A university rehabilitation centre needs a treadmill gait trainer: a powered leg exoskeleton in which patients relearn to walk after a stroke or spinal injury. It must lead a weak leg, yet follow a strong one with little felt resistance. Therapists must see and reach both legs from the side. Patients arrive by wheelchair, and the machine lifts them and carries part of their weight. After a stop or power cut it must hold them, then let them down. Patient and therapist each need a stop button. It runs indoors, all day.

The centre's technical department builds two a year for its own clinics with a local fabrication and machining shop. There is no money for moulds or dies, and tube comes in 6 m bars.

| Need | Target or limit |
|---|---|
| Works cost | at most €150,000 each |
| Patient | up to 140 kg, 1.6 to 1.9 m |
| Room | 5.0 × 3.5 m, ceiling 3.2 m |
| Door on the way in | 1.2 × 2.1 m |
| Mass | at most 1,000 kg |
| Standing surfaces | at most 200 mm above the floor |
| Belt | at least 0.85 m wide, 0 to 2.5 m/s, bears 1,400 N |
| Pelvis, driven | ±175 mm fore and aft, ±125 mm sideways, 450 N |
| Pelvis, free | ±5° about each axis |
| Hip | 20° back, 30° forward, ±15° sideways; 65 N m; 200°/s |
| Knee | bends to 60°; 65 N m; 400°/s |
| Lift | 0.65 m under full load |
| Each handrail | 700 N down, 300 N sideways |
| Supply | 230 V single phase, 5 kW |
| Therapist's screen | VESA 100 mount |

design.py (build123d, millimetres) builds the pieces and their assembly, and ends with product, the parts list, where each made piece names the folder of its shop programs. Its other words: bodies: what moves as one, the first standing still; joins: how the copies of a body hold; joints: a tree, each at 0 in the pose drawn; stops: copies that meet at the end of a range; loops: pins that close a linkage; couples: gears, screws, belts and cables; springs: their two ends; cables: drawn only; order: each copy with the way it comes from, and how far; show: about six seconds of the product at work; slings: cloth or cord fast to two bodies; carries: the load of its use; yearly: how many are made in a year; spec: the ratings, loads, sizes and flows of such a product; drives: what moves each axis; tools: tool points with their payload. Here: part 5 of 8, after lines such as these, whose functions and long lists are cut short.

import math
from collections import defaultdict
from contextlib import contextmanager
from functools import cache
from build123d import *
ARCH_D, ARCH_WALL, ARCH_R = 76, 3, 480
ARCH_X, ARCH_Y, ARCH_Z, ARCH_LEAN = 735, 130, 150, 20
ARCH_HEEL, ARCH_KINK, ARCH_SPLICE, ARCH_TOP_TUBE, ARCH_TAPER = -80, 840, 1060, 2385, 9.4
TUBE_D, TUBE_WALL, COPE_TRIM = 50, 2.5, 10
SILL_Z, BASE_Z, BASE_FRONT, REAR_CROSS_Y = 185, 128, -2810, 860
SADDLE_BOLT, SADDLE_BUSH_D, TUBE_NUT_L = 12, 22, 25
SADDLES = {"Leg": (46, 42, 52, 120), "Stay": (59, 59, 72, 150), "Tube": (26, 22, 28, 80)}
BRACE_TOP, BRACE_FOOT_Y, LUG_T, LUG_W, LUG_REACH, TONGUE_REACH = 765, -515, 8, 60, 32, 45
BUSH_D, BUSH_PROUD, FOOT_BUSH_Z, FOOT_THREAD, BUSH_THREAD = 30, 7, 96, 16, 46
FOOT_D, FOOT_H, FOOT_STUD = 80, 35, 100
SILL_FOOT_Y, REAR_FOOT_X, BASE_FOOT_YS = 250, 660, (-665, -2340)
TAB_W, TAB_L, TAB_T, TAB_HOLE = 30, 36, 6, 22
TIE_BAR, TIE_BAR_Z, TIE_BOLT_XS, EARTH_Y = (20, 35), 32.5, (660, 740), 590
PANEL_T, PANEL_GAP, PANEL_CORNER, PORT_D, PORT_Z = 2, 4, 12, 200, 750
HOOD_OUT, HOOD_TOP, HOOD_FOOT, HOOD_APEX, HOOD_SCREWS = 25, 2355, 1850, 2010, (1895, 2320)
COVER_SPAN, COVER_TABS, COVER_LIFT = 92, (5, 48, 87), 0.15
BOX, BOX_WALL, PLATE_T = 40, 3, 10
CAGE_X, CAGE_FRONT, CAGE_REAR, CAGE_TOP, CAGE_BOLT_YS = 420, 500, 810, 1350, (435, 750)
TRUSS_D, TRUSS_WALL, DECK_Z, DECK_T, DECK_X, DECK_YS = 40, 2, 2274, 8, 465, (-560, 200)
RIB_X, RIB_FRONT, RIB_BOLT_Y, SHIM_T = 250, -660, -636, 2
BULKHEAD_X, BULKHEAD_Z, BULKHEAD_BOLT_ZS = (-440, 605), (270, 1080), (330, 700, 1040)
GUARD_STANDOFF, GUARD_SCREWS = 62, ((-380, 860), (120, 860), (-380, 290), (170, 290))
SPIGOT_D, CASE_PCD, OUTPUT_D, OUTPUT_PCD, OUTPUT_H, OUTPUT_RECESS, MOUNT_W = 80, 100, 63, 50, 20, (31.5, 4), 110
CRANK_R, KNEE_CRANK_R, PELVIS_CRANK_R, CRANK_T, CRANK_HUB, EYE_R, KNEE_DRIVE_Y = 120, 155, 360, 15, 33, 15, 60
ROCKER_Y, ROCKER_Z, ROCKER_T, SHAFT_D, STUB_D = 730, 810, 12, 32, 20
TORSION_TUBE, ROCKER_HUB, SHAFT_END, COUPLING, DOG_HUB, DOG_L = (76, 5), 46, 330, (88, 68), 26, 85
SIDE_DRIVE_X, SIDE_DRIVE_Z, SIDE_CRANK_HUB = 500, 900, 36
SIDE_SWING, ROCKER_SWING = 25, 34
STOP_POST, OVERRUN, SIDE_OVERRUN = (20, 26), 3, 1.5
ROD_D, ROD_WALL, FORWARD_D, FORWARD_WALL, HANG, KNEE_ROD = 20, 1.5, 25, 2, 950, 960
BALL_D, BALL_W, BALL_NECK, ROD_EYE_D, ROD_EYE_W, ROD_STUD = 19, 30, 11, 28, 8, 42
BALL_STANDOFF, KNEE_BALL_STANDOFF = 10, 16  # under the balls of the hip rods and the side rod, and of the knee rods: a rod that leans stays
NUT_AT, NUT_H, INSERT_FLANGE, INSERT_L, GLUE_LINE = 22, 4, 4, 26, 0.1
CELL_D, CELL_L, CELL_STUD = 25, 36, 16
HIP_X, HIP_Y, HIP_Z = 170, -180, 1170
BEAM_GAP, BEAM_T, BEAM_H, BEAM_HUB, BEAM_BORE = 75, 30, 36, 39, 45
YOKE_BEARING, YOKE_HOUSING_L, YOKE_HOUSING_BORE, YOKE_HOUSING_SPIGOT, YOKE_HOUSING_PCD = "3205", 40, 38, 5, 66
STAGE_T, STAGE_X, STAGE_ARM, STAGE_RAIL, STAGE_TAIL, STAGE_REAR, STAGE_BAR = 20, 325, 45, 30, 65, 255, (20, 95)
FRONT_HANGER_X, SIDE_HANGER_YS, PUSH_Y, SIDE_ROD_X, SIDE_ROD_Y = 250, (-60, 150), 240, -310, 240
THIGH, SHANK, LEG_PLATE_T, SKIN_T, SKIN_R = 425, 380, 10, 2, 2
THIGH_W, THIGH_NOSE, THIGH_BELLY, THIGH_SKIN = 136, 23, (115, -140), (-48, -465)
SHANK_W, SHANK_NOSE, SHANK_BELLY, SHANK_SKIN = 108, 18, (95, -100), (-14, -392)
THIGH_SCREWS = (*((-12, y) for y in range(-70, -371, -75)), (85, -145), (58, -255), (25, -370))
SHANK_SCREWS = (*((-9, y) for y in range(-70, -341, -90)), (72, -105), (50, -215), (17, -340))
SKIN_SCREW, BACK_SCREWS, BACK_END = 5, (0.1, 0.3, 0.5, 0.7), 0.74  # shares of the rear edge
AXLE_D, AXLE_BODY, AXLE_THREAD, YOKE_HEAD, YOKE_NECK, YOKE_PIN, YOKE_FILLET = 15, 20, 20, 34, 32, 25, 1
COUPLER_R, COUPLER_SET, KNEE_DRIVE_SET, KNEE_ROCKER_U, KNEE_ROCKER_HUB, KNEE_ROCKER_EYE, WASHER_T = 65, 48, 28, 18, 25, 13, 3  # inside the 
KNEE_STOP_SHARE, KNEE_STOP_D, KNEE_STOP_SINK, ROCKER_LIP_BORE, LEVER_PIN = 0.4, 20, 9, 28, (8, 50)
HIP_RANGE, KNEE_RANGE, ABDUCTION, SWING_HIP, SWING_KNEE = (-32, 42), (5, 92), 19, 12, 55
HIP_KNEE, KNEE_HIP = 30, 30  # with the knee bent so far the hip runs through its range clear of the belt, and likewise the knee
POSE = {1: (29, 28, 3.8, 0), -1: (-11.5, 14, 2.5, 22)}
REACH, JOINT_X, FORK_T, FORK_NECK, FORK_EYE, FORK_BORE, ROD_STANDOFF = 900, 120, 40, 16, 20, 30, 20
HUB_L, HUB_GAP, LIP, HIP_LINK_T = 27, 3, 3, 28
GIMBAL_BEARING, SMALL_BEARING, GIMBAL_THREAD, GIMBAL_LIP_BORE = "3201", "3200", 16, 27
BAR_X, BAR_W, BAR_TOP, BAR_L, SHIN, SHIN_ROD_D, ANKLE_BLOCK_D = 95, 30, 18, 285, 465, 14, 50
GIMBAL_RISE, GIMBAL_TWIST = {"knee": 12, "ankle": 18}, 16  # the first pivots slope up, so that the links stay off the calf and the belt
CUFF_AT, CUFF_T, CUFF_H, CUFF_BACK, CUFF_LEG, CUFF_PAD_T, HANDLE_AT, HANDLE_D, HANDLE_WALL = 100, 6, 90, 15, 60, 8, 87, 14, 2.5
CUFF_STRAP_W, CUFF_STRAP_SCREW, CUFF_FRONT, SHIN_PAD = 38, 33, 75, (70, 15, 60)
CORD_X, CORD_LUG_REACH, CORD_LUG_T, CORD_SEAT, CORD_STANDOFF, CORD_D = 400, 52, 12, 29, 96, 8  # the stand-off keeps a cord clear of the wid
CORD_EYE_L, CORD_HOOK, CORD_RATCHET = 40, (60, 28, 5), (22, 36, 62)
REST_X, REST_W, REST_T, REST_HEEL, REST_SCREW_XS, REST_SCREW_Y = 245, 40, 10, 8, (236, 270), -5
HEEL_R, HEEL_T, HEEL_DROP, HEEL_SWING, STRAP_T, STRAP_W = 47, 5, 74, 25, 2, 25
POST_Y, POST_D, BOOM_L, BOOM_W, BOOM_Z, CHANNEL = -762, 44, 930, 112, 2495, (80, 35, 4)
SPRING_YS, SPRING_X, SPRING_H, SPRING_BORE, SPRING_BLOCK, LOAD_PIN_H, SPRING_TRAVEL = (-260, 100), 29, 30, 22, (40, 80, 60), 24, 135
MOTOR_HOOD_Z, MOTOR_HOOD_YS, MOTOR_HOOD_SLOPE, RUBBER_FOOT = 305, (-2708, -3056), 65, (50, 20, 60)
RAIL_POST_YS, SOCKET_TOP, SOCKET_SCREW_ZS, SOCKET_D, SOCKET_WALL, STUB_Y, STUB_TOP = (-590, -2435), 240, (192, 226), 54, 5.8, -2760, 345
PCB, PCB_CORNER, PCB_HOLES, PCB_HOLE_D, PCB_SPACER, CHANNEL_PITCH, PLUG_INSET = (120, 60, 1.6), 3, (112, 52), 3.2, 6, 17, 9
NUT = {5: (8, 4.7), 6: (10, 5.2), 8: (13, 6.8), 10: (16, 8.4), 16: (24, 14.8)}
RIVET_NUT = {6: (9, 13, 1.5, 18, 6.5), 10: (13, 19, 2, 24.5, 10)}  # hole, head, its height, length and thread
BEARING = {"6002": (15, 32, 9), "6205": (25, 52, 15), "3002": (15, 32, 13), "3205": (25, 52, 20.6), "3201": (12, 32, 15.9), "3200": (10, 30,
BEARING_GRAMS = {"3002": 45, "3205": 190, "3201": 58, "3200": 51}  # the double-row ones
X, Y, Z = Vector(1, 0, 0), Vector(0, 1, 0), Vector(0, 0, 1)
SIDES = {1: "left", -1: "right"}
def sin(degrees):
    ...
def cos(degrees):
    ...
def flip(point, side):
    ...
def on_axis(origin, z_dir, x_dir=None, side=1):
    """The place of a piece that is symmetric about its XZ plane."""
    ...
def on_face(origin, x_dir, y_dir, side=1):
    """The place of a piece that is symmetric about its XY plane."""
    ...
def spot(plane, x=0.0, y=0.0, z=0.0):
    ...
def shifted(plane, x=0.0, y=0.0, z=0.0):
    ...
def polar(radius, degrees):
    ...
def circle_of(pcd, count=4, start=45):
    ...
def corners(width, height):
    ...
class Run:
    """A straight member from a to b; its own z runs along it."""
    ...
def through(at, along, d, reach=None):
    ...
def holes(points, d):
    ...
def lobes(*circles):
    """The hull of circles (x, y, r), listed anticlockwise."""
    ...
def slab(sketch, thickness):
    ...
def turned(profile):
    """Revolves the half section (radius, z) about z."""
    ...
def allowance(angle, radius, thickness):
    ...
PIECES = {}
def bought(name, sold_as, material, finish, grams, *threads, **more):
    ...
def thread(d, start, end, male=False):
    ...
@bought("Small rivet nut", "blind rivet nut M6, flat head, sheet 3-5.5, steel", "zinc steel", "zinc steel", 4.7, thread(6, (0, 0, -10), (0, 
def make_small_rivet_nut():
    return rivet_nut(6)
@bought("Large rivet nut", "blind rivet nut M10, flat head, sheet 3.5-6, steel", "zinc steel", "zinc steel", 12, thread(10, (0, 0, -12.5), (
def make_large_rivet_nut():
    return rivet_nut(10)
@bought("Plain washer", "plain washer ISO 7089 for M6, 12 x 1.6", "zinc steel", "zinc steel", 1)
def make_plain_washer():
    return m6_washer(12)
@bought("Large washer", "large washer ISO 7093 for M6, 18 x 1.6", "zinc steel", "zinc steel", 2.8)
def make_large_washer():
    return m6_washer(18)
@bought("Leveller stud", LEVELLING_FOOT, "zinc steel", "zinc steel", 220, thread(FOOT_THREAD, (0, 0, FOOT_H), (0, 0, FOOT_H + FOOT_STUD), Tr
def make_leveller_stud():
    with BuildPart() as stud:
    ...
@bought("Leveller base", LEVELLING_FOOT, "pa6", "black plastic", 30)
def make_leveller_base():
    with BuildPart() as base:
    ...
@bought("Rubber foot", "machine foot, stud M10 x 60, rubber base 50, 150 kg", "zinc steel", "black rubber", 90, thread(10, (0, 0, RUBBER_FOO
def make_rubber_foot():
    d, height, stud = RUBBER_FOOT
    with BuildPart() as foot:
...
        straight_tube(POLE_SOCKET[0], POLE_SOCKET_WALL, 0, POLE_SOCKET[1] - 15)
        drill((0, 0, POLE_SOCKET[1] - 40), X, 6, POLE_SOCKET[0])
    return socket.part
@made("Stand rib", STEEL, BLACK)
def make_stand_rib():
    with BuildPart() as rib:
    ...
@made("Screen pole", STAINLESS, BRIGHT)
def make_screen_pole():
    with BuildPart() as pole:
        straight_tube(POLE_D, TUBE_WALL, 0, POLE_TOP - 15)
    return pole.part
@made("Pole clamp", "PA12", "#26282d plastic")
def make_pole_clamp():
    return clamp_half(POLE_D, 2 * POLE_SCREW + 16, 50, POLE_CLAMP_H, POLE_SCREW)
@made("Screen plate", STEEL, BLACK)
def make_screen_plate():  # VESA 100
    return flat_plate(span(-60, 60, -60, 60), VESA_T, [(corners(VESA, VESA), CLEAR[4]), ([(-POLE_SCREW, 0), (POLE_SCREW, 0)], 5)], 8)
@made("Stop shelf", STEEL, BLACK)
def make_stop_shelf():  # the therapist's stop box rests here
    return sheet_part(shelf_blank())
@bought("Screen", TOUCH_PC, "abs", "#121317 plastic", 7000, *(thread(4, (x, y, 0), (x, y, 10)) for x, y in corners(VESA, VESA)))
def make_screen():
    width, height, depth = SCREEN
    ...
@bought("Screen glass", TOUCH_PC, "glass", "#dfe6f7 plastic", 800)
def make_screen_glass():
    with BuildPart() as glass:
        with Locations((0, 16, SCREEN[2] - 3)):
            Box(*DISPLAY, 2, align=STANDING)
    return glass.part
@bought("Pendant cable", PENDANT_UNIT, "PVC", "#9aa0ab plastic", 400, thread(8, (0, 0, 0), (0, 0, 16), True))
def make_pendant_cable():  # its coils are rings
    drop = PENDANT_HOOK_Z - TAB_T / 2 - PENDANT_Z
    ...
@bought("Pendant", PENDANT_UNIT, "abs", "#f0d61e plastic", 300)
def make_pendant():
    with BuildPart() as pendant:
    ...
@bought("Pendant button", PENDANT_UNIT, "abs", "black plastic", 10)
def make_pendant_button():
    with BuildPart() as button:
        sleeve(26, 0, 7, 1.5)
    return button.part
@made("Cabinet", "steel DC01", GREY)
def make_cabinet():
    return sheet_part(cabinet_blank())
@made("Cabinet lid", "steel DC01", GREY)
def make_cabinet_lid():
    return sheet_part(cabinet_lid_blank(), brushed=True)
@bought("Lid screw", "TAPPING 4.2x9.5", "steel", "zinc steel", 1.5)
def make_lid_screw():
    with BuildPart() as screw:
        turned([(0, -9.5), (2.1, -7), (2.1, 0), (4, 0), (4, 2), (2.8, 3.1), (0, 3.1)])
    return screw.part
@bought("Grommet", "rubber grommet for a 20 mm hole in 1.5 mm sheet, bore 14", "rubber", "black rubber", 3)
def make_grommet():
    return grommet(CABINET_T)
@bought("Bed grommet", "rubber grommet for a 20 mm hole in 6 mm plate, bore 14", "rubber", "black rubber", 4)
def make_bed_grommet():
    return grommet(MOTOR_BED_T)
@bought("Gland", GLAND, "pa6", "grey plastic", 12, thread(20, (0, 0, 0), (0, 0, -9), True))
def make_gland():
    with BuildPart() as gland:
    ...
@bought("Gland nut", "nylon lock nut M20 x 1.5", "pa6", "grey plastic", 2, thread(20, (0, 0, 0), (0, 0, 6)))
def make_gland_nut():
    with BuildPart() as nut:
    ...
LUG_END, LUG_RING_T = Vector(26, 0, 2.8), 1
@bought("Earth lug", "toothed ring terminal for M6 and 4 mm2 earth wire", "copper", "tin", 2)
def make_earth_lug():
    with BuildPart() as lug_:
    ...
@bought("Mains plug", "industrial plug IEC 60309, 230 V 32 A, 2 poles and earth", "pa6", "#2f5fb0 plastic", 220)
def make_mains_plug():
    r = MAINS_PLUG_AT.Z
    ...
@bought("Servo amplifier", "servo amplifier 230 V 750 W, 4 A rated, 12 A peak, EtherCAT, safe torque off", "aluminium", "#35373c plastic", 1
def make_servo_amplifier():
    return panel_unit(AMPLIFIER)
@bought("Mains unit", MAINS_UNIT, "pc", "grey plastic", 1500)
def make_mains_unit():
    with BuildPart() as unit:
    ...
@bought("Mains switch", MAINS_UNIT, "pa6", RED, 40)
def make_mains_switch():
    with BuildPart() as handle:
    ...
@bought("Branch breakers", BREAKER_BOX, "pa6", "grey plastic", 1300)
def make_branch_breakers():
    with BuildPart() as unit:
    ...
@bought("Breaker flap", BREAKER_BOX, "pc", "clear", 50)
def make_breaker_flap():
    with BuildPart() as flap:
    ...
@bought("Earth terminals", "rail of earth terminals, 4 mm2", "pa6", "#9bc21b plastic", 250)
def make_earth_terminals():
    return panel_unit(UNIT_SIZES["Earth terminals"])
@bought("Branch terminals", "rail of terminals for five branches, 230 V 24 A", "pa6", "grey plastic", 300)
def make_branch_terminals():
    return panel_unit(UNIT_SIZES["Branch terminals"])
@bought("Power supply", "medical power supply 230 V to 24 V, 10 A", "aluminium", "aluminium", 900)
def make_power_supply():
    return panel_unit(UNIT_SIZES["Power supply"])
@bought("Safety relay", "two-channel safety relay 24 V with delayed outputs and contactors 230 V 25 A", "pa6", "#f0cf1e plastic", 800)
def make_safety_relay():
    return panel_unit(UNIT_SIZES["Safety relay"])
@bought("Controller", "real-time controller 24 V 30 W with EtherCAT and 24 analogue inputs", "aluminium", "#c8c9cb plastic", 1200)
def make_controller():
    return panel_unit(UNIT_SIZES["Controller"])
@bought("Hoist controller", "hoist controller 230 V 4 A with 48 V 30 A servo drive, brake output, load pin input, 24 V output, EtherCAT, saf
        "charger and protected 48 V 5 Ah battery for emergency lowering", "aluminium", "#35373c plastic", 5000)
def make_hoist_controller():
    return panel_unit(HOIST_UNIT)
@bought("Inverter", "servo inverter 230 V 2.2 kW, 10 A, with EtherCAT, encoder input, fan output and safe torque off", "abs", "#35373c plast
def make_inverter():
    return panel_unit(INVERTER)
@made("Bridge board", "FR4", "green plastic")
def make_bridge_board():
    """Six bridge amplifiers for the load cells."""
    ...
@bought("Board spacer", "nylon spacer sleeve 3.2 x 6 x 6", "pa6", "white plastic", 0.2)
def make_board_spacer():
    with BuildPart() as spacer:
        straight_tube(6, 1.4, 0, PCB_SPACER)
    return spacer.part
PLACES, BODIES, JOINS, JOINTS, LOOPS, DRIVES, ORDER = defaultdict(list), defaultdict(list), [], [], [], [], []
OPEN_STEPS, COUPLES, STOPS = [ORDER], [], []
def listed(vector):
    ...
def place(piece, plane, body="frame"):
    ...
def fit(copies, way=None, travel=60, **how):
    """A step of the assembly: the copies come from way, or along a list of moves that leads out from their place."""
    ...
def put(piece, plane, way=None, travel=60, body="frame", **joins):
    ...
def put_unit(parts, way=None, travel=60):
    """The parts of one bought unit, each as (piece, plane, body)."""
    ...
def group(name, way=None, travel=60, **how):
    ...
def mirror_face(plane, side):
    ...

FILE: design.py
def standard(name, number, plane, way, travel, body, **joins):
    PIECES[name] = {"bought": number}
    return put(name, plane, way, travel, body, **joins)


def screw(d, length, at, out, body="frame", then=(), kind=("Screw", "ISO4762")):
    way = [out * (length + 14), *then] if then else out
    return standard(f"{kind[0]} M{d}x{length}", f"{kind[1]} M{d}x{length}", on_axis(at, out), way, length + 2, body)


def button_screw(*arguments, **more):
    return screw(*arguments, **more, kind=("Button screw", "ISO7380"))


def set_screw(d, length, tip, out, body="frame"):
    return standard(f"Set screw M{d}x{length}", f"ISO4026 M{d}x{length}", on_axis(Vector(tip) + Vector(out) * (length - 0.03), out), out, length + 10, body)


def nut(d, at, out, body="frame", travel=20):
    return standard(f"Nut M{d}", f"ISO4032 M{d}", on_axis(at, out), out, travel, body)


def lock_nut(d, at, out, body="frame", way=None):
    return standard(f"Lock nut M{d}", f"ISO7040 M{d}", on_axis(at, out), way or out, 25, body)


EARTHS = {}


def earth_point(name, at, out, lead, sheet=0):
    """A ring terminal on bare metal, under a screw of its own; in sheet the screw comes from behind and takes a nut."""
    EARTHS[name] = on_axis(at, out, lead)
    if sheet:
        button_screw(6, 10, at - out * sheet, -out)
    put("Earth lug", EARTHS[name], out, 12)
    if sheet:
        nut(6, at + out * LUG_RING_T, out, travel=12)
    else:
        screw(6, 10, at + out * LUG_RING_T, out)


def tie_on(piece, plane, tube, body="frame"):
    copy = place(piece, plane, body)
    fit([copy], in_place="tied")
    JOINS.append([copy, tube, "tie"])


def dowel(d, length, at, out, body, *into):
    return standard(f"Dowel {d}x{length}", f"ISO2338 {d}x{length}", on_axis(at, out), out, length + 5, body, press=into)


def insert(d, length, at, out, body, into):
    return standard(f"Insert M{d}x{length}", f"INSERT M{d}x{length}", on_axis(at, out), out, length + 2, body, press=[into])  # it is set hot


def bearing(size, at, axis, outer_body, inner_body, way, travel=30, seat=None, held="press"):
    rings = []
    for ring, share, body in (("outer", 0.7, outer_body), ("inner", 0.3, inner_body)):
        name = f"Bearing {size} {ring} ring"
        if size in BEARING_GRAMS:
            bought(name, "double-row angular contact ball bearing {}-2RS, {} x {} x {}".format(size, *BEARING[size]), "bearing steel", "steel", share * BEARING_GRAMS[size])
        else:
            PIECES[name] = {"bought": f"BEARING {size}"}
        rings.append((name, on_axis(at, axis), body))
    outer, inner = put_unit(rings, way, travel)
    if seat:
        JOINS.append([outer, seat, held])
    return outer, inner


def joint(name, kind, on, moves, at, axis, **more):
    JOINTS.append({"name": name, "type": kind, "on": on, "moves": moves, "at": listed(at), "axis": listed(axis), **more})


def meet(centre, radius, other, other_radius, turn):
    """Where two circles about x cross; turn picks the side of the line from centre to other."""
    line = Vector(0, other.Y - centre.Y, other.Z - centre.Z)
    angle = math.degrees(math.acos((radius ** 2 + line.length ** 2 - other_radius ** 2) / (2 * radius * line.length)))
    return centre + line.normalized().rotate(Axis.X, turn * angle) * radius


# ---------------------------------------------------------------- the frames

def levelling_foot(x, y):
    with group(f"foot {len(PLACES['Leveller base']) + 1}", -Z):
        put_unit([(piece, Plane((x, y, 0)), "frame") for piece in ("Leveller base", "Leveller stud")])
        nut(FOOT_THREAD, (x, y, FOOT_BUSH_Z - NUT[FOOT_THREAD][1]), Z, travel=FOOT_STUD)


def rubber_foot(x, y, tube):
    seat = Vector(x, y, SIDE_FOOT)
    put("Large rivet nut", on_axis(seat, -Z), -Z, 30, crimp=[tube])
    with group(f"rubber foot {len(PLACES['Rubber foot']) + 1}", -Z, 40):
        put("Rubber foot", Plane((x, y, 0)))
        nut(10, seat - Z * (RIVET_NUT[10][2] + NUT[10][1]), Z, travel=RUBBER_FOOT[2])


def brace(side):
    out = X * side
    with group(f"{SIDES[side]} brace", out):
        tube = put("Brace tube", BRACE.place(side))
        for end, way in ((BRACE.a, BRACE.way), (BRACE.b, -BRACE.way)):
            cap = put("Brace cap", on_axis(end + way * (TONGUE_REACH + TAB_T / 2), way, X.cross(way), side), -way, weld=[tube])
            put("Brace tongue", on_face(end + way * TONGUE_REACH, X.cross(way), -way, side), -way, weld=[cap])
    for end in (BRACE.a, BRACE.b):
        screw(10, 30, flip(end, side) + out * LUG_T / 2, out)
        lock_nut(10, flip(end, side) - out * 1.5 * LUG_T, -out)


def saddle(name, side):
    """A saddle's kind, and its place: z leads into the coped tube."""
    kind, at, way = FRAME_SADDLES[name]
    return kind, on_axis(at, way, side=side)


def saddle_bush(name, side, tube):
    kind, plane = saddle(name, side)
    put(f"{kind} bush", shifted(plane, z=-SADDLES[kind][0]), -plane.z_dir, sum(SADDLES[kind][:2]), weld=[tube])


def tube_nut(name, side, tube):
    kind, plane = saddle(name, side)
    put("Tube nut", shifted(plane, z=SADDLES[kind][2]), -plane.z_dir, SADDLES[kind][2] + TUBE_NUT_L, weld=[tube])


def saddle_bolt(name, side):
    kind, plane = saddle(name, side)
    screw(SADDLE_BOLT, SADDLES[kind][3], spot(plane, z=-SADDLES[kind][0]), -plane.z_dir)


def weld_tabs(side, tabs, tube):
    for tab in tabs:
        put("Panel tab", mirror_face(tab, side), flip(tab.y_dir, side), 20, weld=[tube])


def arch_frame():
    arch, legs = put("Arch", ARCH), {}
    for side, word in SIDES.items():
        down = flip(-UPPER_LEG, side)
        splice = put("Splice sleeve", on_axis(SPLICE.origin, UPPER_LEG, ARCH.z_dir, side), down, 120, weld=[arch])
        button_screw(8, 10, flip(spot(SPLICE, ARCH_D / 2), side), ARCH.z_dir)
        legs[side] = put(f"{word.title()} arch leg", ARCH, down, weld=[arch, splice])
    top = put("Top tube", TOP_TUBE.plane, -ARCH.y_dir, 400, weld=[arch])
    front = put("Front cross tube", FRONT_CROSS.plane, -ARCH.y_dir, 200, weld=legs.values())
    for side, leg in legs.items():
        put("Corner tube", CORNER.place(side), ARCH.y_dir - X * side, weld=[front, leg])
        for name, tube in (("bow top", arch), ("stay", leg), ("bow foot", leg), ("base", leg), ("sill", front)):
            saddle_bush(name, side, tube)
        weld_tabs(side, [FRONT_TABS[0], *HOOD_TABS], arch)
        weld_tabs(side, [*SKIRT_TABS[1:], EAR], leg)
        button_screw(6, 8, flip(spot(EAR, 0, TAB_HOLE) + ARCH.z_dir * TAB_T / 2, side), ARCH.z_dir)
        put("Deck lug", on_face((side * (RIB_X + BOX / 2 + SHIM_T + LUG_T / 2), TOP_TUBE.a.Y, TOP_TUBE.a.Z), Y, Z), (0, 0.5, -1), weld=[top])
        put("Cord lug", on_face((side * CORD_X, TOP_TUBE.a.Y, TOP_TUBE.a.Z), -Y, Z), -Y, weld=[top])
        put("Brace lug", on_face(BRACE_HEAD - ARCH.z_dir * LUG_REACH, ARCH.y_dir, ARCH.z_dir, side), ARCH.z_dir, weld=[leg])
        heel = on_axis(arch_point(ARCH_HEEL), -ARCH.y_dir, side=side)
        put("Plug 76", heel, heel.z_dir, 20, press=[leg])
    put("Lower pivot lug", Plane((0, POST_Y, TOP_TUBE.a.Z)), -Y, weld=[top])
    put("Upper pivot lug", Plane((0, POST_Y, CROWN.Z), x_dir=-X), Y, weld=[arch])
    put("Pendant lug", PENDANT_LUG, X, weld=[arch])


def foot_on(tube, bush, x, y):
    put(bush, Plane((x, y, FOOT_BUSH_Z)), -Z, 130, weld=[tube])
    levelling_foot(x, y)


def base_frame(side):
    with group(f"{SIDES[side]} base", -Y):
        base = put("Base tube", BASE.place(side))
        tube_nut("base", side, base)
        for y in BASE_FOOT_YS:
            foot_on(base, "Short bush", side * ARCH_X, y)
        for y in (*RAIL_POST_YS, STUB_Y):
            put("Rail socket", on_axis((side * ARCH_X, y, BASE_Z), Z, Y * -side), Z, weld=[base])
        put("Tie lug", on_face((ARCH_X, RAIL_POST_YS[1], BASE_Z), X, Z, side), -Z, weld=[base])
        put("Brace lug", on_face((ARCH_X, BRACE_FOOT_Y, BASE_Z + TUBE_D / 2), Y, Z, side), Z, weld=[base])
        put("Plug 50", on_axis(BASE.b, -Y, side=side), -Y, 20, press=[base])
    saddle_bolt("base", side)


def rear_frame():
    with group("rear frame", Y):
        rear = put("Rear cross tube", REAR_CROSS.plane)
        sills = {side: put("Sill tube", SILL.place(side), -Y, weld=[rear]) for side in SIDES}
        for side, sill in sills.items():
            tube_nut("rear", side, rear)
            tube_nut("sill", side, sill)
            foot_on(rear, "Long bush", side * REAR_FOOT_X, REAR_CROSS_Y)
            for y in CAGE_BOLT_YS:
                put("Short bush", on_axis((side * CAGE_X, y, CAGE_FOOT - PLATE_T), -Z), Z, 70, weld=[sill])
        tab = tab_on(Vector(-CAGE_X, EARTH_Y, SILL_Z), Y, X, TUBE_D)
        put("Panel tab", tab, X, 20, weld=[sills[-1]])
    for side in SIDES:
        saddle_bolt("sill", side)
    earth_point("outer frame", spot(tab, 0, TAB_HOLE) + Z * TAB_T / 2, Z, X)


def bow_frame(side):
    with group(f"{SIDES[side]} bow", Y, 120):
        bow = put(f"{SIDES[side].title()} bow", Plane(flip(FLANK.origin, side)))
        stay = put("Stay tube", STAY.place(side), flip(-STAY.way, side), weld=[bow])
        for name, tube in (("bow top", bow), ("stay", stay), ("bow foot", bow)):
            tube_nut(name, side, tube)
        saddle_bush("rear", side, bow)
        foot_on(bow, "Long bush", side * ARCH_X, SILL_FOOT_Y)
        weld_tabs(side, [*FRONT_TABS[1:3], *REAR_TABS[1:], SKIRT_TABS[0], *BACK_TABS, *(cover_tab(degrees)[0] for degrees in COVER_TABS)], bow)
        weld_tabs(side, [FRONT_TABS[3], REAR_TABS[0]], stay)
        if side == -1:
            weld_tabs(side, SWITCH_TABS, bow)
    for name in ("bow top", "stay", "bow foot", "rear"):
        saddle_bolt(name, side)


def outer_frame():
    arch_frame()
    for side in SIDES:
        base_frame(side)
    rear_frame()
    for side in SIDES:
        bow_frame(side)
        brace(side)


# Each leg's motors: z looks the way of the output.
FLEXION_U, KNEE_DRIVE_U = -THIGH_W / 2 - BALL_STANDOFF - BALL_W / 2, KNEE_ROCKER_U + CRANK_T + KNEE_BALL_STANDOFF + BALL_W / 2
ABDUCTION_Y = HIP_Y - LEVER_AT + BALL_W / 2
BALL_TO_CASE = BALL_W / 2 + CRANK_T + OUTPUT_H
LEG_MOTORS = {
    "abduction": on_face((HIP_X, ABDUCTION_Y - BALL_TO_CASE, DRIVE_Z), -X, Z),
    "hip": on_face((HIP_X + FLEXION_U + BALL_TO_CASE, HIP_Y, DRIVE_Z), -Y, Z),
    "knee": on_face((HIP_X + KNEE_DRIVE_U + BALL_TO_CASE, KNEE_DRIVE_Y, DRIVE_Z), -Y, Z),
}
CRANK_WAYS = {"abduction": -X, "hip": Y, "knee": -Y}
ROCKER_MOTOR = on_face((ROCKER_END + OUTPUT_H, ROCKER_Y, ROCKER_Z), -Y, Z)
SIDE_MOTOR = on_face((SIDE_DRIVE_X, BULKHEAD_Y, SIDE_DRIVE_Z), X, Z)
# The hangers: the lower ball, and the way its screw looks.
HANGERS = [(Vector(FRONT_HANGER_X, BEAM_FRONT - BALL_W / 2, HIP_Z), -Y), *((Vector(STAGE_X + BALL_W / 2, y, HIP_Z), X) for y in SIDE_HANGER_YS)]


def motor_plane(plane, side):
    out = flip(plane.z_dir, side)
    return Plane(flip(plane.origin, side), x_dir=Z.cross(out), z_dir=out)


def motor_plate(axis, side):
    """The middle of a leg motor's plate; x runs along the crank."""
    return on_face(spot(LEG_MOTORS[axis], z=PLATE_T / 2), CRANK_WAYS[axis], Z, side)


def inner_frame():
    with group("inner frame", Y, 2000):
        levels, posts = (CAGE_FOOT + 32, CAGE_TOP - BOX / 2), {}
        feet = dict(zip(SIDES, put_unit([("Cage foot", Plane((side * CAGE_X, 0, CAGE_FOOT - PLATE_T / 2)), "frame") for side in SIDES])))
        for side in SIDES:
            for piece, y in (("Front post", CAGE_FRONT), ("Rear post", CAGE_REAR)):
                posts[side, y] = put(piece, on_axis((side * CAGE_X, y, CAGE_FOOT), Z, -Y), Z, weld=[feet[side]])
            ends = [posts[side, y] for y in (CAGE_FRONT, CAGE_REAR)]
            put("Cage side tube", on_axis((side * CAGE_X, CAGE_FRONT + BOX / 2, levels[1]), Y, Z), Z, weld=ends)
            plate = "Rocker motor plate" if side == 1 else "Rocker bearing plate"
            put(plate, on_face((side * (CAGE_X - BOX / 2 + PLATE_T / 2), ROCKER_Y, ROCKER_Z), Y, Z), X * side, weld=ends)
        for y, way in ((CAGE_FRONT, -Y), (CAGE_REAR, Y)):
            for z in levels:
                put("Cage cross tube", on_axis((BOX / 2 - CAGE_X, y, z), X, Z), way, weld=[posts[side, y] for side in SIDES])
        trusses = []
        for side in SIDES:
            cap = put("Cage cap", on_face((CAGE_X, CAGE_FRONT, CAGE_TOP + DECK_T / 2), X, Y, side), Z, weld=[posts[side, CAGE_FRONT]])
            trusses += [put(piece, run.place(side), Z, weld=[cap]) for piece, run in (("Side truss tube", SIDE_TRUSS), ("Middle truss tube", MIDDLE_TRUSS))]
        deck = put("Drive deck", Plane((0, 0, DECK_Z + DECK_T / 2)), Z, weld=trusses)
        for y, way in zip(SPRING_YS, (-1, 1)):
            put("Spring plate", on_face((0, y + way * PLATE_T / 2, DECK_Z + DECK_T), X, Z), Z, weld=[deck])
        for side in SIDES:
            put("Deck rib", on_axis((RIB_X, RIB_FRONT, RIB_Z), Y, X, side), Z, weld=[deck])
            for axis in LEG_MOTORS:
                put("Motor plate", motor_plate(axis, side), -Z, weld=[deck])
            for ball, out in HANGERS:
                put("Hanger plate", on_face(ball + Z * HANG - out * (BALL_W / 2 + 6), Z.cross(out), Z, side), -Z, weld=[deck])
    for side in SIDES:
        for y in CAGE_BOLT_YS:
            screw(FOOT_THREAD, 40, (side * CAGE_X, y, CAGE_FOOT), Z)
        # The lug is drilled through from the rib once both frames stand, and the gap between them is shimmed.
        standard("Shim washer", "ISO7089 M10", on_axis((RIB_X + BOX / 2, RIB_BOLT_Y, RIB_Z), X, side=side), -Z, 40, "frame")
        screw(10, 30, (side * (RIB_X + BOX / 2 - BOX_WALL), RIB_BOLT_Y, RIB_Z), X * -side, then=[X * -side * BOX])
        lock_nut(10, (side * (RIB_X + BOX / 2 + SHIM_T + LUG_T), RIB_BOLT_Y, RIB_Z), X * side)
        for share in (0.2, 0.5, 0.8):
            lanes = shifted(MIDDLE_TRUSS.plane, z=share * MIDDLE_TRUSS.length)
            tie_on("Truss tie", mirror_face(lanes, side), trusses[2 - side])
    earth_point("inner frame", Vector(-CAGE_X, EARTH_Y, CAGE_FOOT), Z, X)
    put("Bulkhead", on_face((0, BULKHEAD_Y - PLATE_T / 2, 0), X, Z), -Y, 100)
    for side in SIDES:
        for z in BULKHEAD_BOLT_ZS:
            screw(8, 12, (side * CAGE_X, BULKHEAD_Y + BOX_WALL, z), Y, then=[Y * BOX])


def panels():
    for x, z in GUARD_SCREWS:
        put("Guard spacer", on_axis((x, BULKHEAD_Y - PLATE_T, z), -Y), -Y, 20)
    put("Guard", on_face((0, GUARD_Y + PANEL_T / 2, 0), X, Z), -Y, 20)
    for x, z in GUARD_SCREWS:
        button_screw(6, 70, (x, GUARD_Y, z), -Y)
    seat = TAB_T / 2 + PANEL_T
    for side, word in SIDES.items():
        put("Front side panel", mirror_face(shifted(FLANK, z=seat - PANEL_T / 2), side), flip(FLANK.z_dir, side), 100)
        panel = put(f"{word.title()} rear panel", on_face((side * (ARCH_X + seat - PANEL_T / 2) - PANEL_T / 2, 0, KINK.Z), Y, Z), X * side, 100)
        put("Port grille", on_axis((ARCH_X + seat, ROCKER_Y, PORT_Z), X, Y, side), X * side, 20, snap=[panel])
        for tabs, out in ((FRONT_TABS + REAR_TABS, FLANK.z_dir), (SKIRT_TABS, X)):
            for tab in tabs:
                button_screw(6, 8, flip(spot(tab, 0, TAB_HOLE) + out * seat, side), flip(out, side))
    hood_screws = [flip(spot(tab, 0, TAB_HOLE), side) for tab in HOOD_TABS for side in SIDES]
    for at in hood_screws:
        put("Hood spacer", on_axis(at + ARCH.z_dir * TAB_T / 2, ARCH.z_dir), ARCH.z_dir, 20)
    put("Hood", shifted(ARCH, z=HOOD_OUT + PANEL_T / 2), ARCH.z_dir, 30)
    for at in hood_screws:
        button_screw(6, 30, at + ARCH.z_dir * (HOOD_OUT + PANEL_T), ARCH.z_dir)
    put("Rear cover", Plane(COVER_AXIS), (0, 1, 1), 200)
    for tab, out in map(cover_tab, COVER_TABS):
        for side in SIDES:
            button_screw(6, 8, flip(spot(tab, 0, TAB_HOLE) + out * (seat + COVER_LIFT), side), out)
    put("Back panel", BACK_PANEL, Y, 150)
    for tab in BACK_TABS:
        for side in SIDES:
            button_screw(6, 8, flip(spot(tab, 0, TAB_HOLE) + Y * seat, side), Y)


# ---------------------------------------------------------------- rods, drives and stage

def rod_end(ball, way, bolt, body, ball_body):
    """A rod end with its lock nut; way runs from the ball into the rod."""
    lock = place("Thin nut M8", on_axis(ball + way * NUT_AT, way), body)
    fit([lock], -way, 10)
    return put_unit([("Rod end", on_axis(ball, way, bolt), body), ("Rod end ball", on_axis(ball, bolt), ball_body)], -way, 30)


PIECES["Thin nut M8"] = {"bought": "ISO4035 M8"}


def rod_head(tube, ball, way, bolt, body, ball_body, cell=None, plug="Rod insert"):
    put(plug, on_axis(ball + way * (SEAT + bool(cell) * CELL_L), way), -way, 30, body, glue=[tube])
    if cell:
        sensor(cell, ball + way * (NUT_AT + NUT_H), way, body)
    return rod_end(ball, way, bolt, body, ball_body)


LOAD_CELLS = []


def sensor(piece, at, way, body):
    plane = on_axis(at, way, Z if abs(way.Z) < 0.7 else Y)
    LOAD_CELLS.append((body, plane))
    return put(piece, plane, -way, 20, body)


def rod(name, tube, first, second, way, cell=None, screws=(45, 45), **how):
    """A rod between two balls, each as (centre, the way its screw's head looks, body). A load cell sits at the second."""
    (a, a_out, a_body), (b, b_out, b_body) = first, second
    along = (b - a).normalized()
    with group(name, way, 40, **how):
        copy = put(tube, on_axis(a + along * SEAT, along), body=name)
        rod_head(copy, a, along, a_out, name, a_body)
        rod_head(copy, b, -along, b_out, name, b_body, cell)
    for (ball, out, body), length in zip((first, second), screws):
        if length:
            screw(8, length, ball + out * BALL_W / 2, out, body)


def link(name, tube, first, second, way, cell=None, screws=(45, 45), **how):
    """A rod that closes a loop."""
    rod(name, tube, first, second, way, cell, screws, **how)
    joint(name, "ball", first[2], name, first[0], first[1])
    LOOPS.append({"between": [name, second[2]], "type": "ball", "at": listed(second[0])})


MOTORS = {}


def gearmotor(name, kind, plane, arm):
    """A gearmotor, with its output's dowel turned away from arm."""
    output = on_axis(plane.origin, plane.z_dir, arm)
    MOTORS[name] = plane, put_unit([(f"{kind} gearmotor", plane, "frame"), (f"{kind} gearmotor output", output, name)], -plane.z_dir, 25)
    return output


def case_screws(plane):
    for x, y in circle_of(CASE_PCD):
        screw(6, 20, spot(plane, x, y, PLATE_T), plane.z_dir)


def stop_post(at, out, then=()):
    put("Stop post", on_axis(at, out), [out * 45, *then])
    screw(8, 35, Vector(at) + out * STOP_POST[1], out, then=then)


def fix_to_output(output, name, piece, rise=0.0, then=()):
    """A crank or flange gets its dowel on the press, and is then pushed onto the output by hand, so that no press loads the gearbox."""
    with group(f"{name} and dowel", output.z_dir, 20):
        flange = put(piece, shifted(output, z=OUTPUT_H + rise), body=name)
        dowel(6, 20, spot(output, *OUTPUT_DOWEL, OUTPUT_H + 12), -output.z_dir, name, flange)
    for x, y in OUTPUT_SCREWS:
        screw(6, 25, spot(output, x, y, OUTPUT_H + CRANK_T), output.z_dir, name, then)
    return flange


def crank_drive(name, kind, piece, plane, ball, **more):
    output = gearmotor(name, kind, plane, ball - plane.origin)
    case_screws(plane)
    fix_to_output(output, name, piece, CRANK_T / 2, [Z * -250] if kind == "Leg" else ())
    joint(name, "hinge", "frame", name, plane.origin, plane.z_dir, **more)
    return ball, plane.z_dir, name


def leg_frames(side):
    """The planes of a shadow thigh and shank: x to the rear, y up the segment, z along +x of the product."""
    hip, knee = POSE[side][:2]
    segment = lambda origin, lean: on_face(origin, (0, cos(lean), -sin(lean)), (0, sin(lean), cos(lean)))
    thigh = segment((side * HIP_X, HIP_Y, HIP_Z), hip)
    return thigh, segment(spot(thigh, 0, -THIGH), hip - knee)


def rocker_way(side, lag=KNEE_DRIVE_SET):
    """From the hip to the ball of the knee's rod, or to another point of the rocker."""
    shank = leg_frames(side)[1]
    return spot(shank, *polar(1, -lag)) - shank.origin


def leg_balls(side):
    """For each of a leg's drive rods, its lower and its upper ball."""
    thigh, out = leg_frames(side)[0], X * side
    lower = {"abduction": Vector(side * (HIP_X - CRANK_R), ABDUCTION_Y, HIP_Z), "hip": spot(thigh, CRANK_R) + out * FLEXION_U,
             "knee": thigh.origin + rocker_way(side) * CRANK_R + out * KNEE_DRIVE_U}
    upper = {axis: ball + Z * HANG for axis, ball in lower.items()}
    upper["knee"] = meet(Vector(lower["knee"].X, KNEE_DRIVE_Y, DRIVE_Z), KNEE_CRANK_R, lower["knee"], KNEE_ROD, -1)
    return lower, upper


def drives():
    """Mounts all eight gearmotors, and gives the balls on their cranks."""
    balls = {}
    for side, word in SIDES.items():
        for axis, motor in LEG_MOTORS.items():
            piece = "Knee crank" if axis == "knee" else "Hip crank"
            balls[side, axis] = crank_drive(f"{word} {axis} crank", "Leg", piece, motor_plane(motor, side), leg_balls(side)[1][axis])
            out = flip(motor.z_dir, side)
            for x, y in LEG_POSTS.get(axis, ()):
                stop_post(spot(motor_plate(axis, side), x, y) + out * PLATE_T / 2, out, [Z * -250])
    balls["side"] = crank_drive("pelvis sideways", "Pelvis", "Side crank", SIDE_MOTOR, SIDE_ROD.a, range=[-SIDE_SWING, SIDE_SWING])
    for x, z in SIDE_POSTS:
        stop_post((x, BULKHEAD_Y - PLATE_T, z), -Y)
    name, along = "pelvis fore-aft", lambda x, arm=Z: on_axis((x, ROCKER_Y, ROCKER_Z), -X, arm)
    with group("rocker", [Z * 120, X * 60, Y * 600]):
        shaft = put("Rocker shaft", along(SHAFT_END), body=name)
        arm = put("Rocker arm", along(ROCKER_ARM_X), X, 140, name, weld=[shaft])
        tube = put("Torsion tube", along(0), -X, 750, name, weld=[arm])
        put("Rocker arm", along(-ROCKER_ARM_X), -X, 260, name, weld=[shaft, tube])
        put("Rocker dog", along(CRANK_T / 2 - ROCKER_END, Y), -X, 80, name, weld=[shaft])
    middle = along(SHAFT_END + 2)
    coupling = put("Disc coupling", middle, [X * (COUPLING[1] / 2 - 1), Z * 200], body=name, clamp=[shaft])
    with group("fore-aft gearmotor", X, 90):
        output = gearmotor(name, "Pelvis", ROCKER_MOTOR, Z)
        flange = fix_to_output(output, name, "Rocker flange")
    JOINS.append([coupling, flange, "clamp"])
    case_screws(ROCKER_MOTOR)
    for z in COUPLING_SCREW_ZS:
        screw(10, 25, spot(middle, COUPLING_SCREW_X, COUPLING_SCREW_SEAT, z), middle.y_dir, name)
    for y, z in DOG_POSTS:
        stop_post((BOX / 2 - CAGE_X, ROCKER_Y + y, ROCKER_Z + z), X)
    seat = on_axis((BOX / 2 - CAGE_X - PLATE_T, ROCKER_Y, ROCKER_Z), -X, Z)
    put_unit([("Flange bearing", seat, "frame"), ("Flange bearing ring", seat, name)], -X, 40)
    set_screw(5, 5, spot(seat, STUB_D / 2 - 0.01, 0, COLLAR_AT), Z, name)
    for x, y in FLANGE_BEARING_BOLTS:
        screw(10, 25, spot(seat, x, y, 11), -X)
    joint(name, "hinge", "frame", name, (0, ROCKER_Y, ROCKER_Z), X, range=[-ROCKER_SWING, ROCKER_SWING])
    return balls


def segment_cover(kind, plane, body, nose, screws, width, back, slant):
    """The skin slides on from below and in front, and the back sheet from behind."""
    put(f"{kind} skin", on_face(spot(plane, -nose - SKIN_R - SKIN_T), -X, plane.y_dir), plane.x_dir * -slant - plane.y_dir, 520, body)
    edge = Plane(plane.location * back[0].location)
    put(f"{kind} back", shifted(edge, z=SKIN_T / 2), edge.z_dir, 30, body)
    for way in (1, -1):
        for x, y in screws:
            button_screw(SKIN_SCREW, 10, spot(plane, x, y, way * (width / 2 + SKIN_T)), X * way, body)
        for share in BACK_SCREWS:
            button_screw(SKIN_SCREW, 10, spot(edge, share * back[1], way * (width - LEG_PLATE_T) / 2, SKIN_T), edge.z_dir, body)


def foot_lifted(side):
    """The leg in mid swing, as it is when the foot turns or steps aside."""
    return {f"{SIDES[side]} hip": SWING_HIP - POSE[side][0], f"{SIDES[side]} knee": SWING_KNEE - POSE[side][1]}


# A knee rod's bolt goes through the rocker from inside. It is drawn back while the rod goes in, and then takes a nut.
KNEE_BOLT_L, KNEE_BOLTS = 70, {}

def shadow_leg(side):
    word, out = SIDES[side], X * side
    thigh, shank = leg_frames(side)
    yoke_body, thigh_body, shank_body, rocker_body = (f"{word} {part}" for part in ("yoke", "thigh", "shank", "knee rocker"))
    hip, knee, ankle, ear = thigh.origin, shank.origin, spot(shank, 0, -SHANK), spot(shank, *COUPLER_EAR)
    with group(f"{word} shadow leg", Y, 100):
        yoke = put("Hip yoke", on_axis(hip, -Y, X), body=yoke_body)
        put("Hip axle", on_axis(hip, out), -out, 140, yoke_body, press=[yoke])
        set_screw(8, 10, hip + Y * AXLE_BODY / 2, Y, yoke_body)

        def rocker_half(piece, way):
            plate = put(piece, on_axis(hip + way * (KNEE_ROCKER_U + CRANK_T / 2), way, rocker_way(side)), way, 60, rocker_body)
            bearing("3002", hip + way * ROCKER_BEARING_U, way, rocker_body, yoke_body, way, 60, plate)
            put("Hip sleeve", on_axis(hip + way * (KNEE_ROCKER_U + CRANK_T), way), way, 40, yoke_body)
            return plate

        rocker = rocker_half("Knee rocker", out)
        arm = hip + rocker_way(side) * CRANK_R + out * KNEE_ROCKER_U
        KNEE_BOLTS[side] = screw(8, KNEE_BOLT_L, arm, -out, rocker_body)
        put("Knee ball spacer", on_axis(arm + out * CRANK_T, out), out, 60, rocker_body)
        pin, tie = (hip + rocker_way(side, lag) * COUPLER_R for lag in (COUPLER_SET, 2 * KNEE_DRIVE_SET - COUPLER_SET))
        put("Axle washer", on_axis(pin + out * BALL_W / 2, out), -out, 10, rocker_body)
        link(f"{word} coupler", "Coupler tube", (pin, -out, rocker_body), (ear, out, shank_body), -out, screws=(None, None))
        put("Axle washer", on_axis(pin - out * BALL_W / 2, -out), -out, 10, rocker_body)
        put("Rocker spacer", on_axis(tie - out * KNEE_ROCKER_U, out), -out, 40, rocker_body)
        rocker_half("Rocker cheek", -out)
        for at in (pin, tie):
            screw(8, 65, at - out * (KNEE_ROCKER_U + CRANK_T), -out, rocker_body)
        for way in (1, -1):
            put("Coupler sleeve", on_axis(ear + X * way * BALL_W / 2, X * way), X * way, 20, shank_body)
        put("Shank plate", shifted(shank, z=-SHANK_PLATE_U), -X, 20, shank_body)
        put("Knee axle", on_axis(knee, X), X, 40, shank_body)
        put("Ankle axle", on_axis(ankle - X * (SHANK_W / 2 - LEG_PLATE_T), X), X, 20, shank_body)
        put("Shank plate", shifted(shank, z=SHANK_PLATE_U), X, 40, shank_body)
        with_skin = SHANK_W / 2 + SKIN_T
        segment_cover("Shank", shank, shank_body, SHANK_NOSE, SHANK_SCREWS, SHANK_W, SHANK_BACK, 0)
        screw(8, 120, ear + out * with_skin, out, shank_body)
        nut(8, ear - out * with_skin, -out, shank_body)
        for way, piece in ((out, "Outer thigh plate"), (-out, "Inner thigh plate")):
            put("Knee spacer", on_axis(knee + way * SHANK_W / 2, way), way, 20, shank_body)
            seat = Plane(hip + way * PLATE_U, x_dir=thigh.x_dir, z_dir=X)
            if way == out:
                with group(f"{word} knee stop", way, KNEE_STOP_L + 20):
                    plate = put(piece, seat, body=thigh_body)
                    post = on_axis(spot(seat, *KNEE_STOP) - out * LEG_PLATE_T / 2, -out)
                    stop = put("Knee stop", post, -out, 20, thigh_body)
                    screw(8, 40, spot(post, z=KNEE_STOP_L - KNEE_STOP_SINK), -out, thigh_body)
                pins = [put("Hip stop", on_axis(spot(thigh, *at), X), -out, 130, thigh_body) for at in HIP_STOPS]
            else:
                plate = put(piece, seat, way, 30, thigh_body)
            for centre, inner in ((hip, yoke_body), (knee, shank_body)):
                bearing("6002", centre + way * BEARING_U, way, thigh_body, inner, way, 20, plate)
        segment_cover("Thigh", thigh, thigh_body, THIGH_NOSE, THIGH_SCREWS, THIGH_W, THIGH_BACK, 0.3)
        for way in (X, -X):
            for centre, body in ((hip, yoke_body), (knee, shank_body)):
                put("Axle washer", on_axis(centre + way * THIGH_W / 2, way), way, 10, body)
            screw(8, 20, hip + way * (THIGH_W / 2 + WASHER_T), way, yoke_body)
    width, housing = BEARING[YOKE_BEARING][2], on_axis((hip.X, BEAM_FRONT, HIP_Z), -Y, X)
    put("Yoke sleeve", on_axis(hip - Y * (BEAM_GAP + width), -Y), -Y, 80, yoke_body)
    with group(f"{word} yoke housing", -Y, 75):
        seat = put("Yoke housing", housing, body="stage")
        bearing(YOKE_BEARING, spot(housing, z=YOKE_HOUSING_L - width), -Y, "stage", yoke_body, -Y, 30, seat)
    for x, y in circle_of(YOKE_HOUSING_PCD):
        screw(6, 55, spot(housing, x, y, YOKE_HOUSING_L), -Y, "stage")
    put("Yoke spacer", on_axis(hip - Y * LEVER_AT, Y), -Y, 40, yoke_body)
    lever = put("Abduction lever", on_face(hip - Y * (LEVER_AT + CRANK_T / 2), -out, Z), -Y, 30, yoke_body)
    put("Lever pin", Plane(hip - Y * (LEVER_AT + CRANK_T / 2) - Z * LEVER_PIN[1] / 2), Z, 55, yoke_body, press=[lever, yoke])
    (hip_now, knee_now, *_), upright = POSE[side], {f"{word} abduction": 0, f"{word} knee arm": 0, "pelvis fore-aft": 0, "pelvis sideways": 0}
    joint(f"{word} abduction", "hinge", "stage", yoke_body, hip, Y * -side, range=[-ABDUCTION, ABDUCTION], after=foot_lifted(side) | foot_lifted(-side) | {f"{SIDES[-side]} abduction": ABDUCTION})
    joint(f"{word} hip", "hinge", yoke_body, thigh_body, hip, -X, range=[end - hip_now for end in HIP_RANGE], after=upright | {f"{word} knee": HIP_KNEE - knee_now})
    joint(f"{word} knee", "hinge", thigh_body, shank_body, knee, X, range=[end - knee_now for end in KNEE_RANGE], after=upright | {f"{word} hip": KNEE_HIP - hip_now})
    joint(rocker_body, "hinge", yoke_body, rocker_body, hip, X)
    STOPS.extend({"joint": f"{word} knee", "at": end - knee_now, "between": [rocker, post]} for end, post in zip(KNEE_RANGE, (stop, pins[0])))
    STOPS.extend({"joint": f"{word} hip", "at": end - hip_now, "between": [pin, yoke]} for end, pin in zip(HIP_RANGE, pins))


BOARDS = []


def bridge_board(plane, body="frame"):
    """A board on four spacers; plane is the face that carries it."""
    for x, y in corners(*PCB_HOLES):
        put("Board spacer", shifted(plane, x, y), plane.z_dir, 10, body)
    put("Bridge board", shifted(plane, z=PCB_SPACER), plane.z_dir, 20, body)
    for x, y in corners(*PCB_HOLES):
        screw(3, 16, spot(plane, x, y, PCB_SPACER + PCB[2]), plane.z_dir, body)
    BOARDS.append((body, shifted(plane, z=PCB_SPACER + PCB[2])))


def stage(cranks):
    with group("stage", -Y, 1500):
        beam = put("Stage beam", on_face((0, BEAM_REAR, HIP_Z), X, Z), body="stage")
        for side, word in SIDES.items():
            bearing(YOKE_BEARING, (side * HIP_X, BEAM_REAR, HIP_Z), -Y, "stage", f"{word} yoke", Y, 30, beam)
        for side in SIDES:
            shadow_leg(side)
        put("Stage plate", Plane((0, 0, HIP_Z)), Z, 60, "stage")
        for side in SIDES:
            for x in BEAM_SCREW_XS:
                screw(8, 50, (side * x, BEAM_FRONT, HIP_Z), -Y, "stage")
            under = Vector(0, BEAM_REAR - BEAM_T / 2, HIP_Z - BEAM_H / 2)
            put("Pelvis rest", on_face(under - Z * REST_T / 2, X, Y, side), -Z, 20, "stage")
            for x in REST_SCREW_XS:
                screw(8, 25, under + Vector(side * x, REST_SCREW_Y, -REST_T), -Z, "stage")
        for way in (Z, -Z):
            bridge_board(on_axis(Vector(*STAGE_PCB, HIP_Z) + way * STAGE_T / 2, way, way.cross(-Y)), "stage")
    for side, word in SIDES.items():
        for (ball, out), which in zip(HANGERS, ("front", "middle", "rear")):
            name, ball, out = f"{word} {which} hanger", flip(ball, side), flip(out, side)
            ends = (ball + Z * HANG, out, "frame"), (ball, out, "stage")
            if name == "left middle hanger":
                rod(name, "Hanger tube", *ends, out, screws=(40, 45))
                joint(name, "ball", "frame", name, ball + Z * HANG, out)
                joint("stage", "ball", name, "stage", ball, out)
            else:
                link(name, "Hanger tube", *ends, [out * 55, Z * -200, Y * -1500] if which == "rear" else out, screws=(40, 45))
        lower, out = leg_balls(side)[0], X * side
        to_middle = [Y * -lower["knee"].Y, out * -(HIP_X + KNEE_DRIVE_U), Z * -600]
        drawn_back = {KNEE_BOLTS[side]: listed(-out * (KNEE_BOLT_L - CRANK_T - KNEE_BALL_STANDOFF + 1))}
        link(f"{word} knee rod", "Knee rod tube", (lower["knee"], out, f"{word} knee rocker"), cranks[side, "knee"], to_middle, "Load cell", (None, 45), aside=drawn_back)
        put("Ball spacer", on_axis(lower["hip"] + out * BALL_W / 2, out), -out, 20, f"{word} thigh")
        for axis, bolt, body, length in (("hip", -out, "thigh", 50), ("abduction", Y, "yoke", None)):
            link(f"{word} {axis} rod", "Drive rod tube", (lower[axis], bolt, f"{word} {body}"), cranks[side, axis], -out, "Load cell", (length, 45))
        standard("Nut M8", "ISO4032 M8", on_axis(lower["knee"] + out * BALL_W / 2, out), [out * 12, Z * -60], 0, f"{word} knee rocker")
        screw(8, 55, lower["abduction"] - Y * (BALL_W / 2 + CRANK_T), -Y, f"{word} yoke")
        standard("Nut M8", "ISO4032 M8", on_axis(lower["abduction"] + Y * BALL_W / 2, Y), [Y * 10.5, Z * -60], 0, f"{word} yoke")
        link(f"{word} push rod", "Push rod tube", (Vector(side * PUSH_X, PUSH_Y, HIP_Z), -out, "stage"), (Vector(side * PUSH_X, ROCKER_Y, HIP_Z), out, "pelvis fore-aft"), Z, "Heavy load cell", (45, 40))
    put("Ball spacer", Plane((SIDE_ROD_X, SIDE_ROD_Y, HIP_Z + STAGE_T / 2)), Z, 20, "stage")
    link("side rod", "Side rod tube", (SIDE_ROD.b, Z, "stage"), cranks["side"], Z, "Heavy load cell", (55, 45))


# ---------------------------------------------------------------- the patient's side

def pivot(seat, face, out, outer_body, inner_body, size=GIMBAL_BEARING, depth=HUB_L, then=(), capped=True):
    """A double-row bearing in seat, screwed through its spacer to the piece behind face, and capped."""
    kind, head = "Gimbal" if size == GIMBAL_BEARING else "Pivot", face + out * (LIP + BEARING[size][2])
    put(f"{kind} spacer", on_axis(face - out * HUB_GAP, out), out, 35, inner_body)
    bearing(size, face + out * LIP, out, outer_body, inner_body, out, 30, seat, "press" if size == GIMBAL_BEARING else "glue")
    if size == GIMBAL_BEARING:
        put("Gimbal screw", on_axis(head, out), [out * 55, *then], body=inner_body)
    else:
        button_screw(10, 30, head, out, inner_body)
    if capped:
        put(f"{kind} cap", on_axis(face + out * depth, out), out, 10, outer_body, **{"press" if size == GIMBAL_BEARING else "snap": [seat]})


def forward_frames(side):
    """The planes of the knee rods and the ankle rods: x along +x of the product, y to the rear."""
    shank, droop = leg_frames(side)[1], POSE[side][2]
    knee, ankle = shank.origin - Vector(0, *polar(REACH, droop)), spot(shank, 0, -SHANK)
    pairs = {"knee": (shank.origin, knee), "ankle": (ankle, meet(ankle, REACH, knee, SHIN, 1))}  # the shadow's joint and the patient's
    return {level: on_face(shadow, X, shadow - patient) for level, (shadow, patient) in pairs.items()}


def gimbal_frame(side, level):
    """Its origin is the patient's joint, and y runs back along the gimbal's first pivot to the fork."""
    plane = forward_frames(side)[level]
    return on_face(spot(plane, side * FORK_U, -REACH), X, plane.y_dir.rotate(Axis.X, GIMBAL_RISE[level]))


def fork_frame(side, level):
    gimbal = gimbal_frame(side, level)
    return on_axis(spot(gimbal, y=FORK_FACE), gimbal.y_dir, X)


def cord_run(side):
    """From the ball at the top tube to the ball beside the knee's fork."""
    top = Vector(side * (CORD_X + CORD_LUG_T / 2 + BALL_W / 2), TOP_TUBE.a.Y - CORD_LUG_REACH, TOP_TUBE.a.Z)
    return Run(top, spot(fork_frame(side, "knee"), side * (FORK_NECK + CORD_STANDOFF + BALL_W / 2), 0, CORD_SEAT), X)


# From its lower rod end up, a cord has an eye, a snap hook and a ratchet, which shortens it until the leg's attachment floats.
LEG_CORD = "shock cord 8 mm, 0.95 m when free, 72 N at 50% of stretch, with rope ratchet, snap hook and two M8 terminals"
TERMINAL = [(4, 20), (4, 0), (6, 0), (6, 28)]
CORD_HOOK_AT, CORD_HOOK_SEAT = CORD_EYE_L - CORD_HOOK[2] - 3, 1.25  # from the hook's wire to the middle of the hole that it pulls on
CORD_RATCHET_AT = CORD_HOOK_AT + CORD_HOOK[0] - CORD_HOOK[2] + CORD_HOOK_SEAT


def cord(side):
    length = cord_run(side).length - 2 * (NUT_AT + NUT_H) - CORD_RATCHET_AT - CORD_RATCHET[2]
    with BuildPart() as stretched:
        turned([(0, 20), *TERMINAL, (CORD_D / 2, 40), (CORD_D / 2, length), (0, length)])
    return stretched.part


for cord_word in SIDES.values():
    bought(f"{cord_word.title()} cord", LEG_CORD, "rubber", "black rubber", 70, thread(8, (0, 0, 0), (0, 0, 20)))


def make_left_cord():
    return cord(1)


def make_right_cord():
    return cord(-1)


@bought("Cord eye", LEG_CORD, "stainless steel", "steel", 20, thread(8, (0, 0, 0), (0, 0, 20)))
def make_cord_eye():
    with BuildPart() as eye:
        turned([(0, 20), *TERMINAL[:3], (6, CORD_EYE_L - 2), (4, CORD_EYE_L), (0, CORD_EYE_L)])
        with Locations((0, 0, CORD_EYE_L)):
            with GridLocations(10, 0, 2, 1):
                Box(6, 14, 32, mode=Mode.SUBTRACT)
        through((0, 0, CORD_HOOK_AT - CORD_HOOK_SEAT), X, CORD_HOOK[2] + 3)
    return eye.part


@bought("Cord hook", LEG_CORD, "stainless steel", "chrome", 25)
def make_cord_hook():
    length, width, wire = CORD_HOOK
    with BuildPart() as hook:
        with BuildSketch(Plane.XZ) as loop:
            for less, mode in ((0, Mode.ADD), (wire, Mode.SUBTRACT)):
                add(lobes((0, width / 2 - wire / 2, width / 2 - less), (0, length - wire / 2 - 10, 10 - less)), mode=mode)
        slab(loop, wire - 1)
        fillet(hook.edges().filter_by(Plane.XZ), 1.5)
    return hook.part


@bought("Cord ratchet", LEG_CORD, "pa6", "black plastic", 45)
def make_cord_ratchet():
    thickness, width, length = CORD_RATCHET
    with BuildPart() as ratchet:
        with BuildSketch(Plane.YZ) as shape:
            add(lobes((0, length - width / 2 + 1, width / 2), (0, 18, 6)))
        slab(shape, thickness)
        split(bisect_by=Plane.XY.offset(length), keep=Keep.BOTTOM)
        with BuildSketch(Plane.YZ) as tongue:
            add(lobes((0, 0, 6.5), (0, 22, 5)))
            holes([(0, 0)], CORD_HOOK[2] + 3)
        slab(tongue, 3)
    return ratchet.part


def suspension_cord(side):
    """It carries the weight of the forward rods and the shank bar, so that the patient doesn't."""
    name, rods, run, out = f"{SIDES[side]} cord", f"{SIDES[side]} knee rods", cord_run(side), X * side
    put("Cord spacer", on_axis(run.b - out * BALL_W / 2, -out), out, 700, rods)
    with group(name, [out * 20, Y * -30, out * 800]):
        foot = on_axis(run.b - run.way * (NUT_AT + NUT_H), -run.way, X)
        put_unit([(name.capitalize(), shifted(run.plane, z=NUT_AT + NUT_H), name), ("Cord eye", foot, name), ("Cord hook", shifted(foot, z=CORD_HOOK_AT), name), ("Cord ratchet", shifted(foot, z=CORD_RATCHET_AT), name)])
        rod_end(run.a, run.way, X, name, "frame")
        rod_end(run.b, -run.way, X, name, rods)
    screw(8, 55, run.a - out * (BALL_W / 2 + CORD_LUG_T), -out)
    lock_nut(8, run.a + out * BALL_W / 2, out)
    screw(8, 140, run.b + out * BALL_W / 2, out, rods)
    joint(name, "ball", "frame", name, run.a, X)
    LOOPS.append({"between": [name, rods], "type": "ball", "at": listed(run.b)})


ROD_TIES = (180, 300, 390, 480)  # from the rod's own ball


def forward_rods(side, level, plane):
    word = SIDES[side]
    body, shank = f"{word} {level} rods", f"{word} shank"
    at, out = lambda point: spot(plane, side * point.X, point.Y, point.Z), X * side
    put("Rod spacer", on_axis(plane.origin + out * (BALL_U[level] - BALL_W / 2), out), [out * 40, Y * -1500], body=shank)
    with group(body, -Y, 1200):
        block = put(f"{word.title()} {level} fork", fork_frame(side, level), body=body)
        for run, kind in zip(FORWARD_RODS[level], ("Outer", "Inner")):  # each rod has a load cell, as the two share the patient's force
            ball, way = at(run.a), (at(run.b) - at(run.a)).normalized()
            tube = put(f"{kind} {level} tube", on_axis(ball + way * (SEAT + CELL_L), way), -way, 40, body, glue=[block])
            rod_head(tube, ball, way, X, body, shank, "Load cell", "Large rod insert")
            for along in ROD_TIES if kind == "Outer" else ROD_TIES[::3]:
                tie_on("Rod tie", on_axis(ball + way * along, way, Z), tube, body)
    for way, standoff in ((out, ROD_STANDOFF), (-out, 0)):
        screw(8, standoff + (50 if level == "knee" else 60), plane.origin + way * (BALL_U[level] + standoff + BALL_W / 2), way, shank)
    joint(body, "hinge", shank, body, plane.origin, X)


def wrapped(centre, out, ahead, radius, arc, thickness=STRAP_T):
    """The place of a band whose arc starts radius from centre along out, and runs ahead."""
    return on_face(centre + out * (radius + thickness) + ahead * allowance(arc, radius, thickness) / 2, out.cross(ahead), ahead)


def cuff(side, plane, body):
    """Its plane lies across the shin, with y to the rear."""
    with group(f"{SIDES[side]} cuff", X * -side, 40):
        laid = lambda radius, thickness: wrapped(spot(plane, 0, CUFF_BACK), X, plane.y_dir, radius, 180, thickness)
        shell = put("Cuff shell", laid(CUFF_R, CUFF_T), body=body)
        put("Cuff pad", laid(CUFF_R - CUFF_PAD_T, CUFF_PAD_T), plane.z_dir, CUFF_H, body, glue=[shell])
        buckle = on_axis(spot(plane, 0, -CUFF_FRONT - STRAP_T), -plane.y_dir, X * side)
        put_unit([("Cuff strap", plane, body), ("Shin pad", plane, body), ("Cuff buckle", buckle, body)], -plane.y_dir, 40)
        for way in (1, -1):
            button_screw(5, 8, spot(plane, way * (CUFF_R + CUFF_T + STRAP_T), -CUFF_STRAP_SCREW), X * way, body)
    for z, _ in CUFF_HOLES:
        button_screw(8, 25, spot(plane, side * CUFF_R, 0, z), X * -side, body)


def foot_strap(foot, body, cradle):
    outer, eye = HEEL_R + HEEL_T, spot(foot, 0, *FOOT_STRAP_SCREW)
    ahead = spot(foot, 0, -sin(FOOT_STRAP_LEAN), cos(FOOT_STRAP_LEAN)) - foot.origin
    centre = eye + ahead * (FOOT_STRAP_LEG - FOOT_STRAP_EYE)
    for way in (X, -X):
        insert(4, HEEL_T, eye + way * outer, way, body, cradle)
    put_unit([("Foot strap", wrapped(centre, X, ahead, outer, 180), body), ("Foot buckle", on_axis(centre + ahead * (outer + STRAP_T), ahead, X), body)], ahead, 60)
    for way in (X, -X):
        button_screw(4, 6, eye + way * (outer + STRAP_T), way, body)
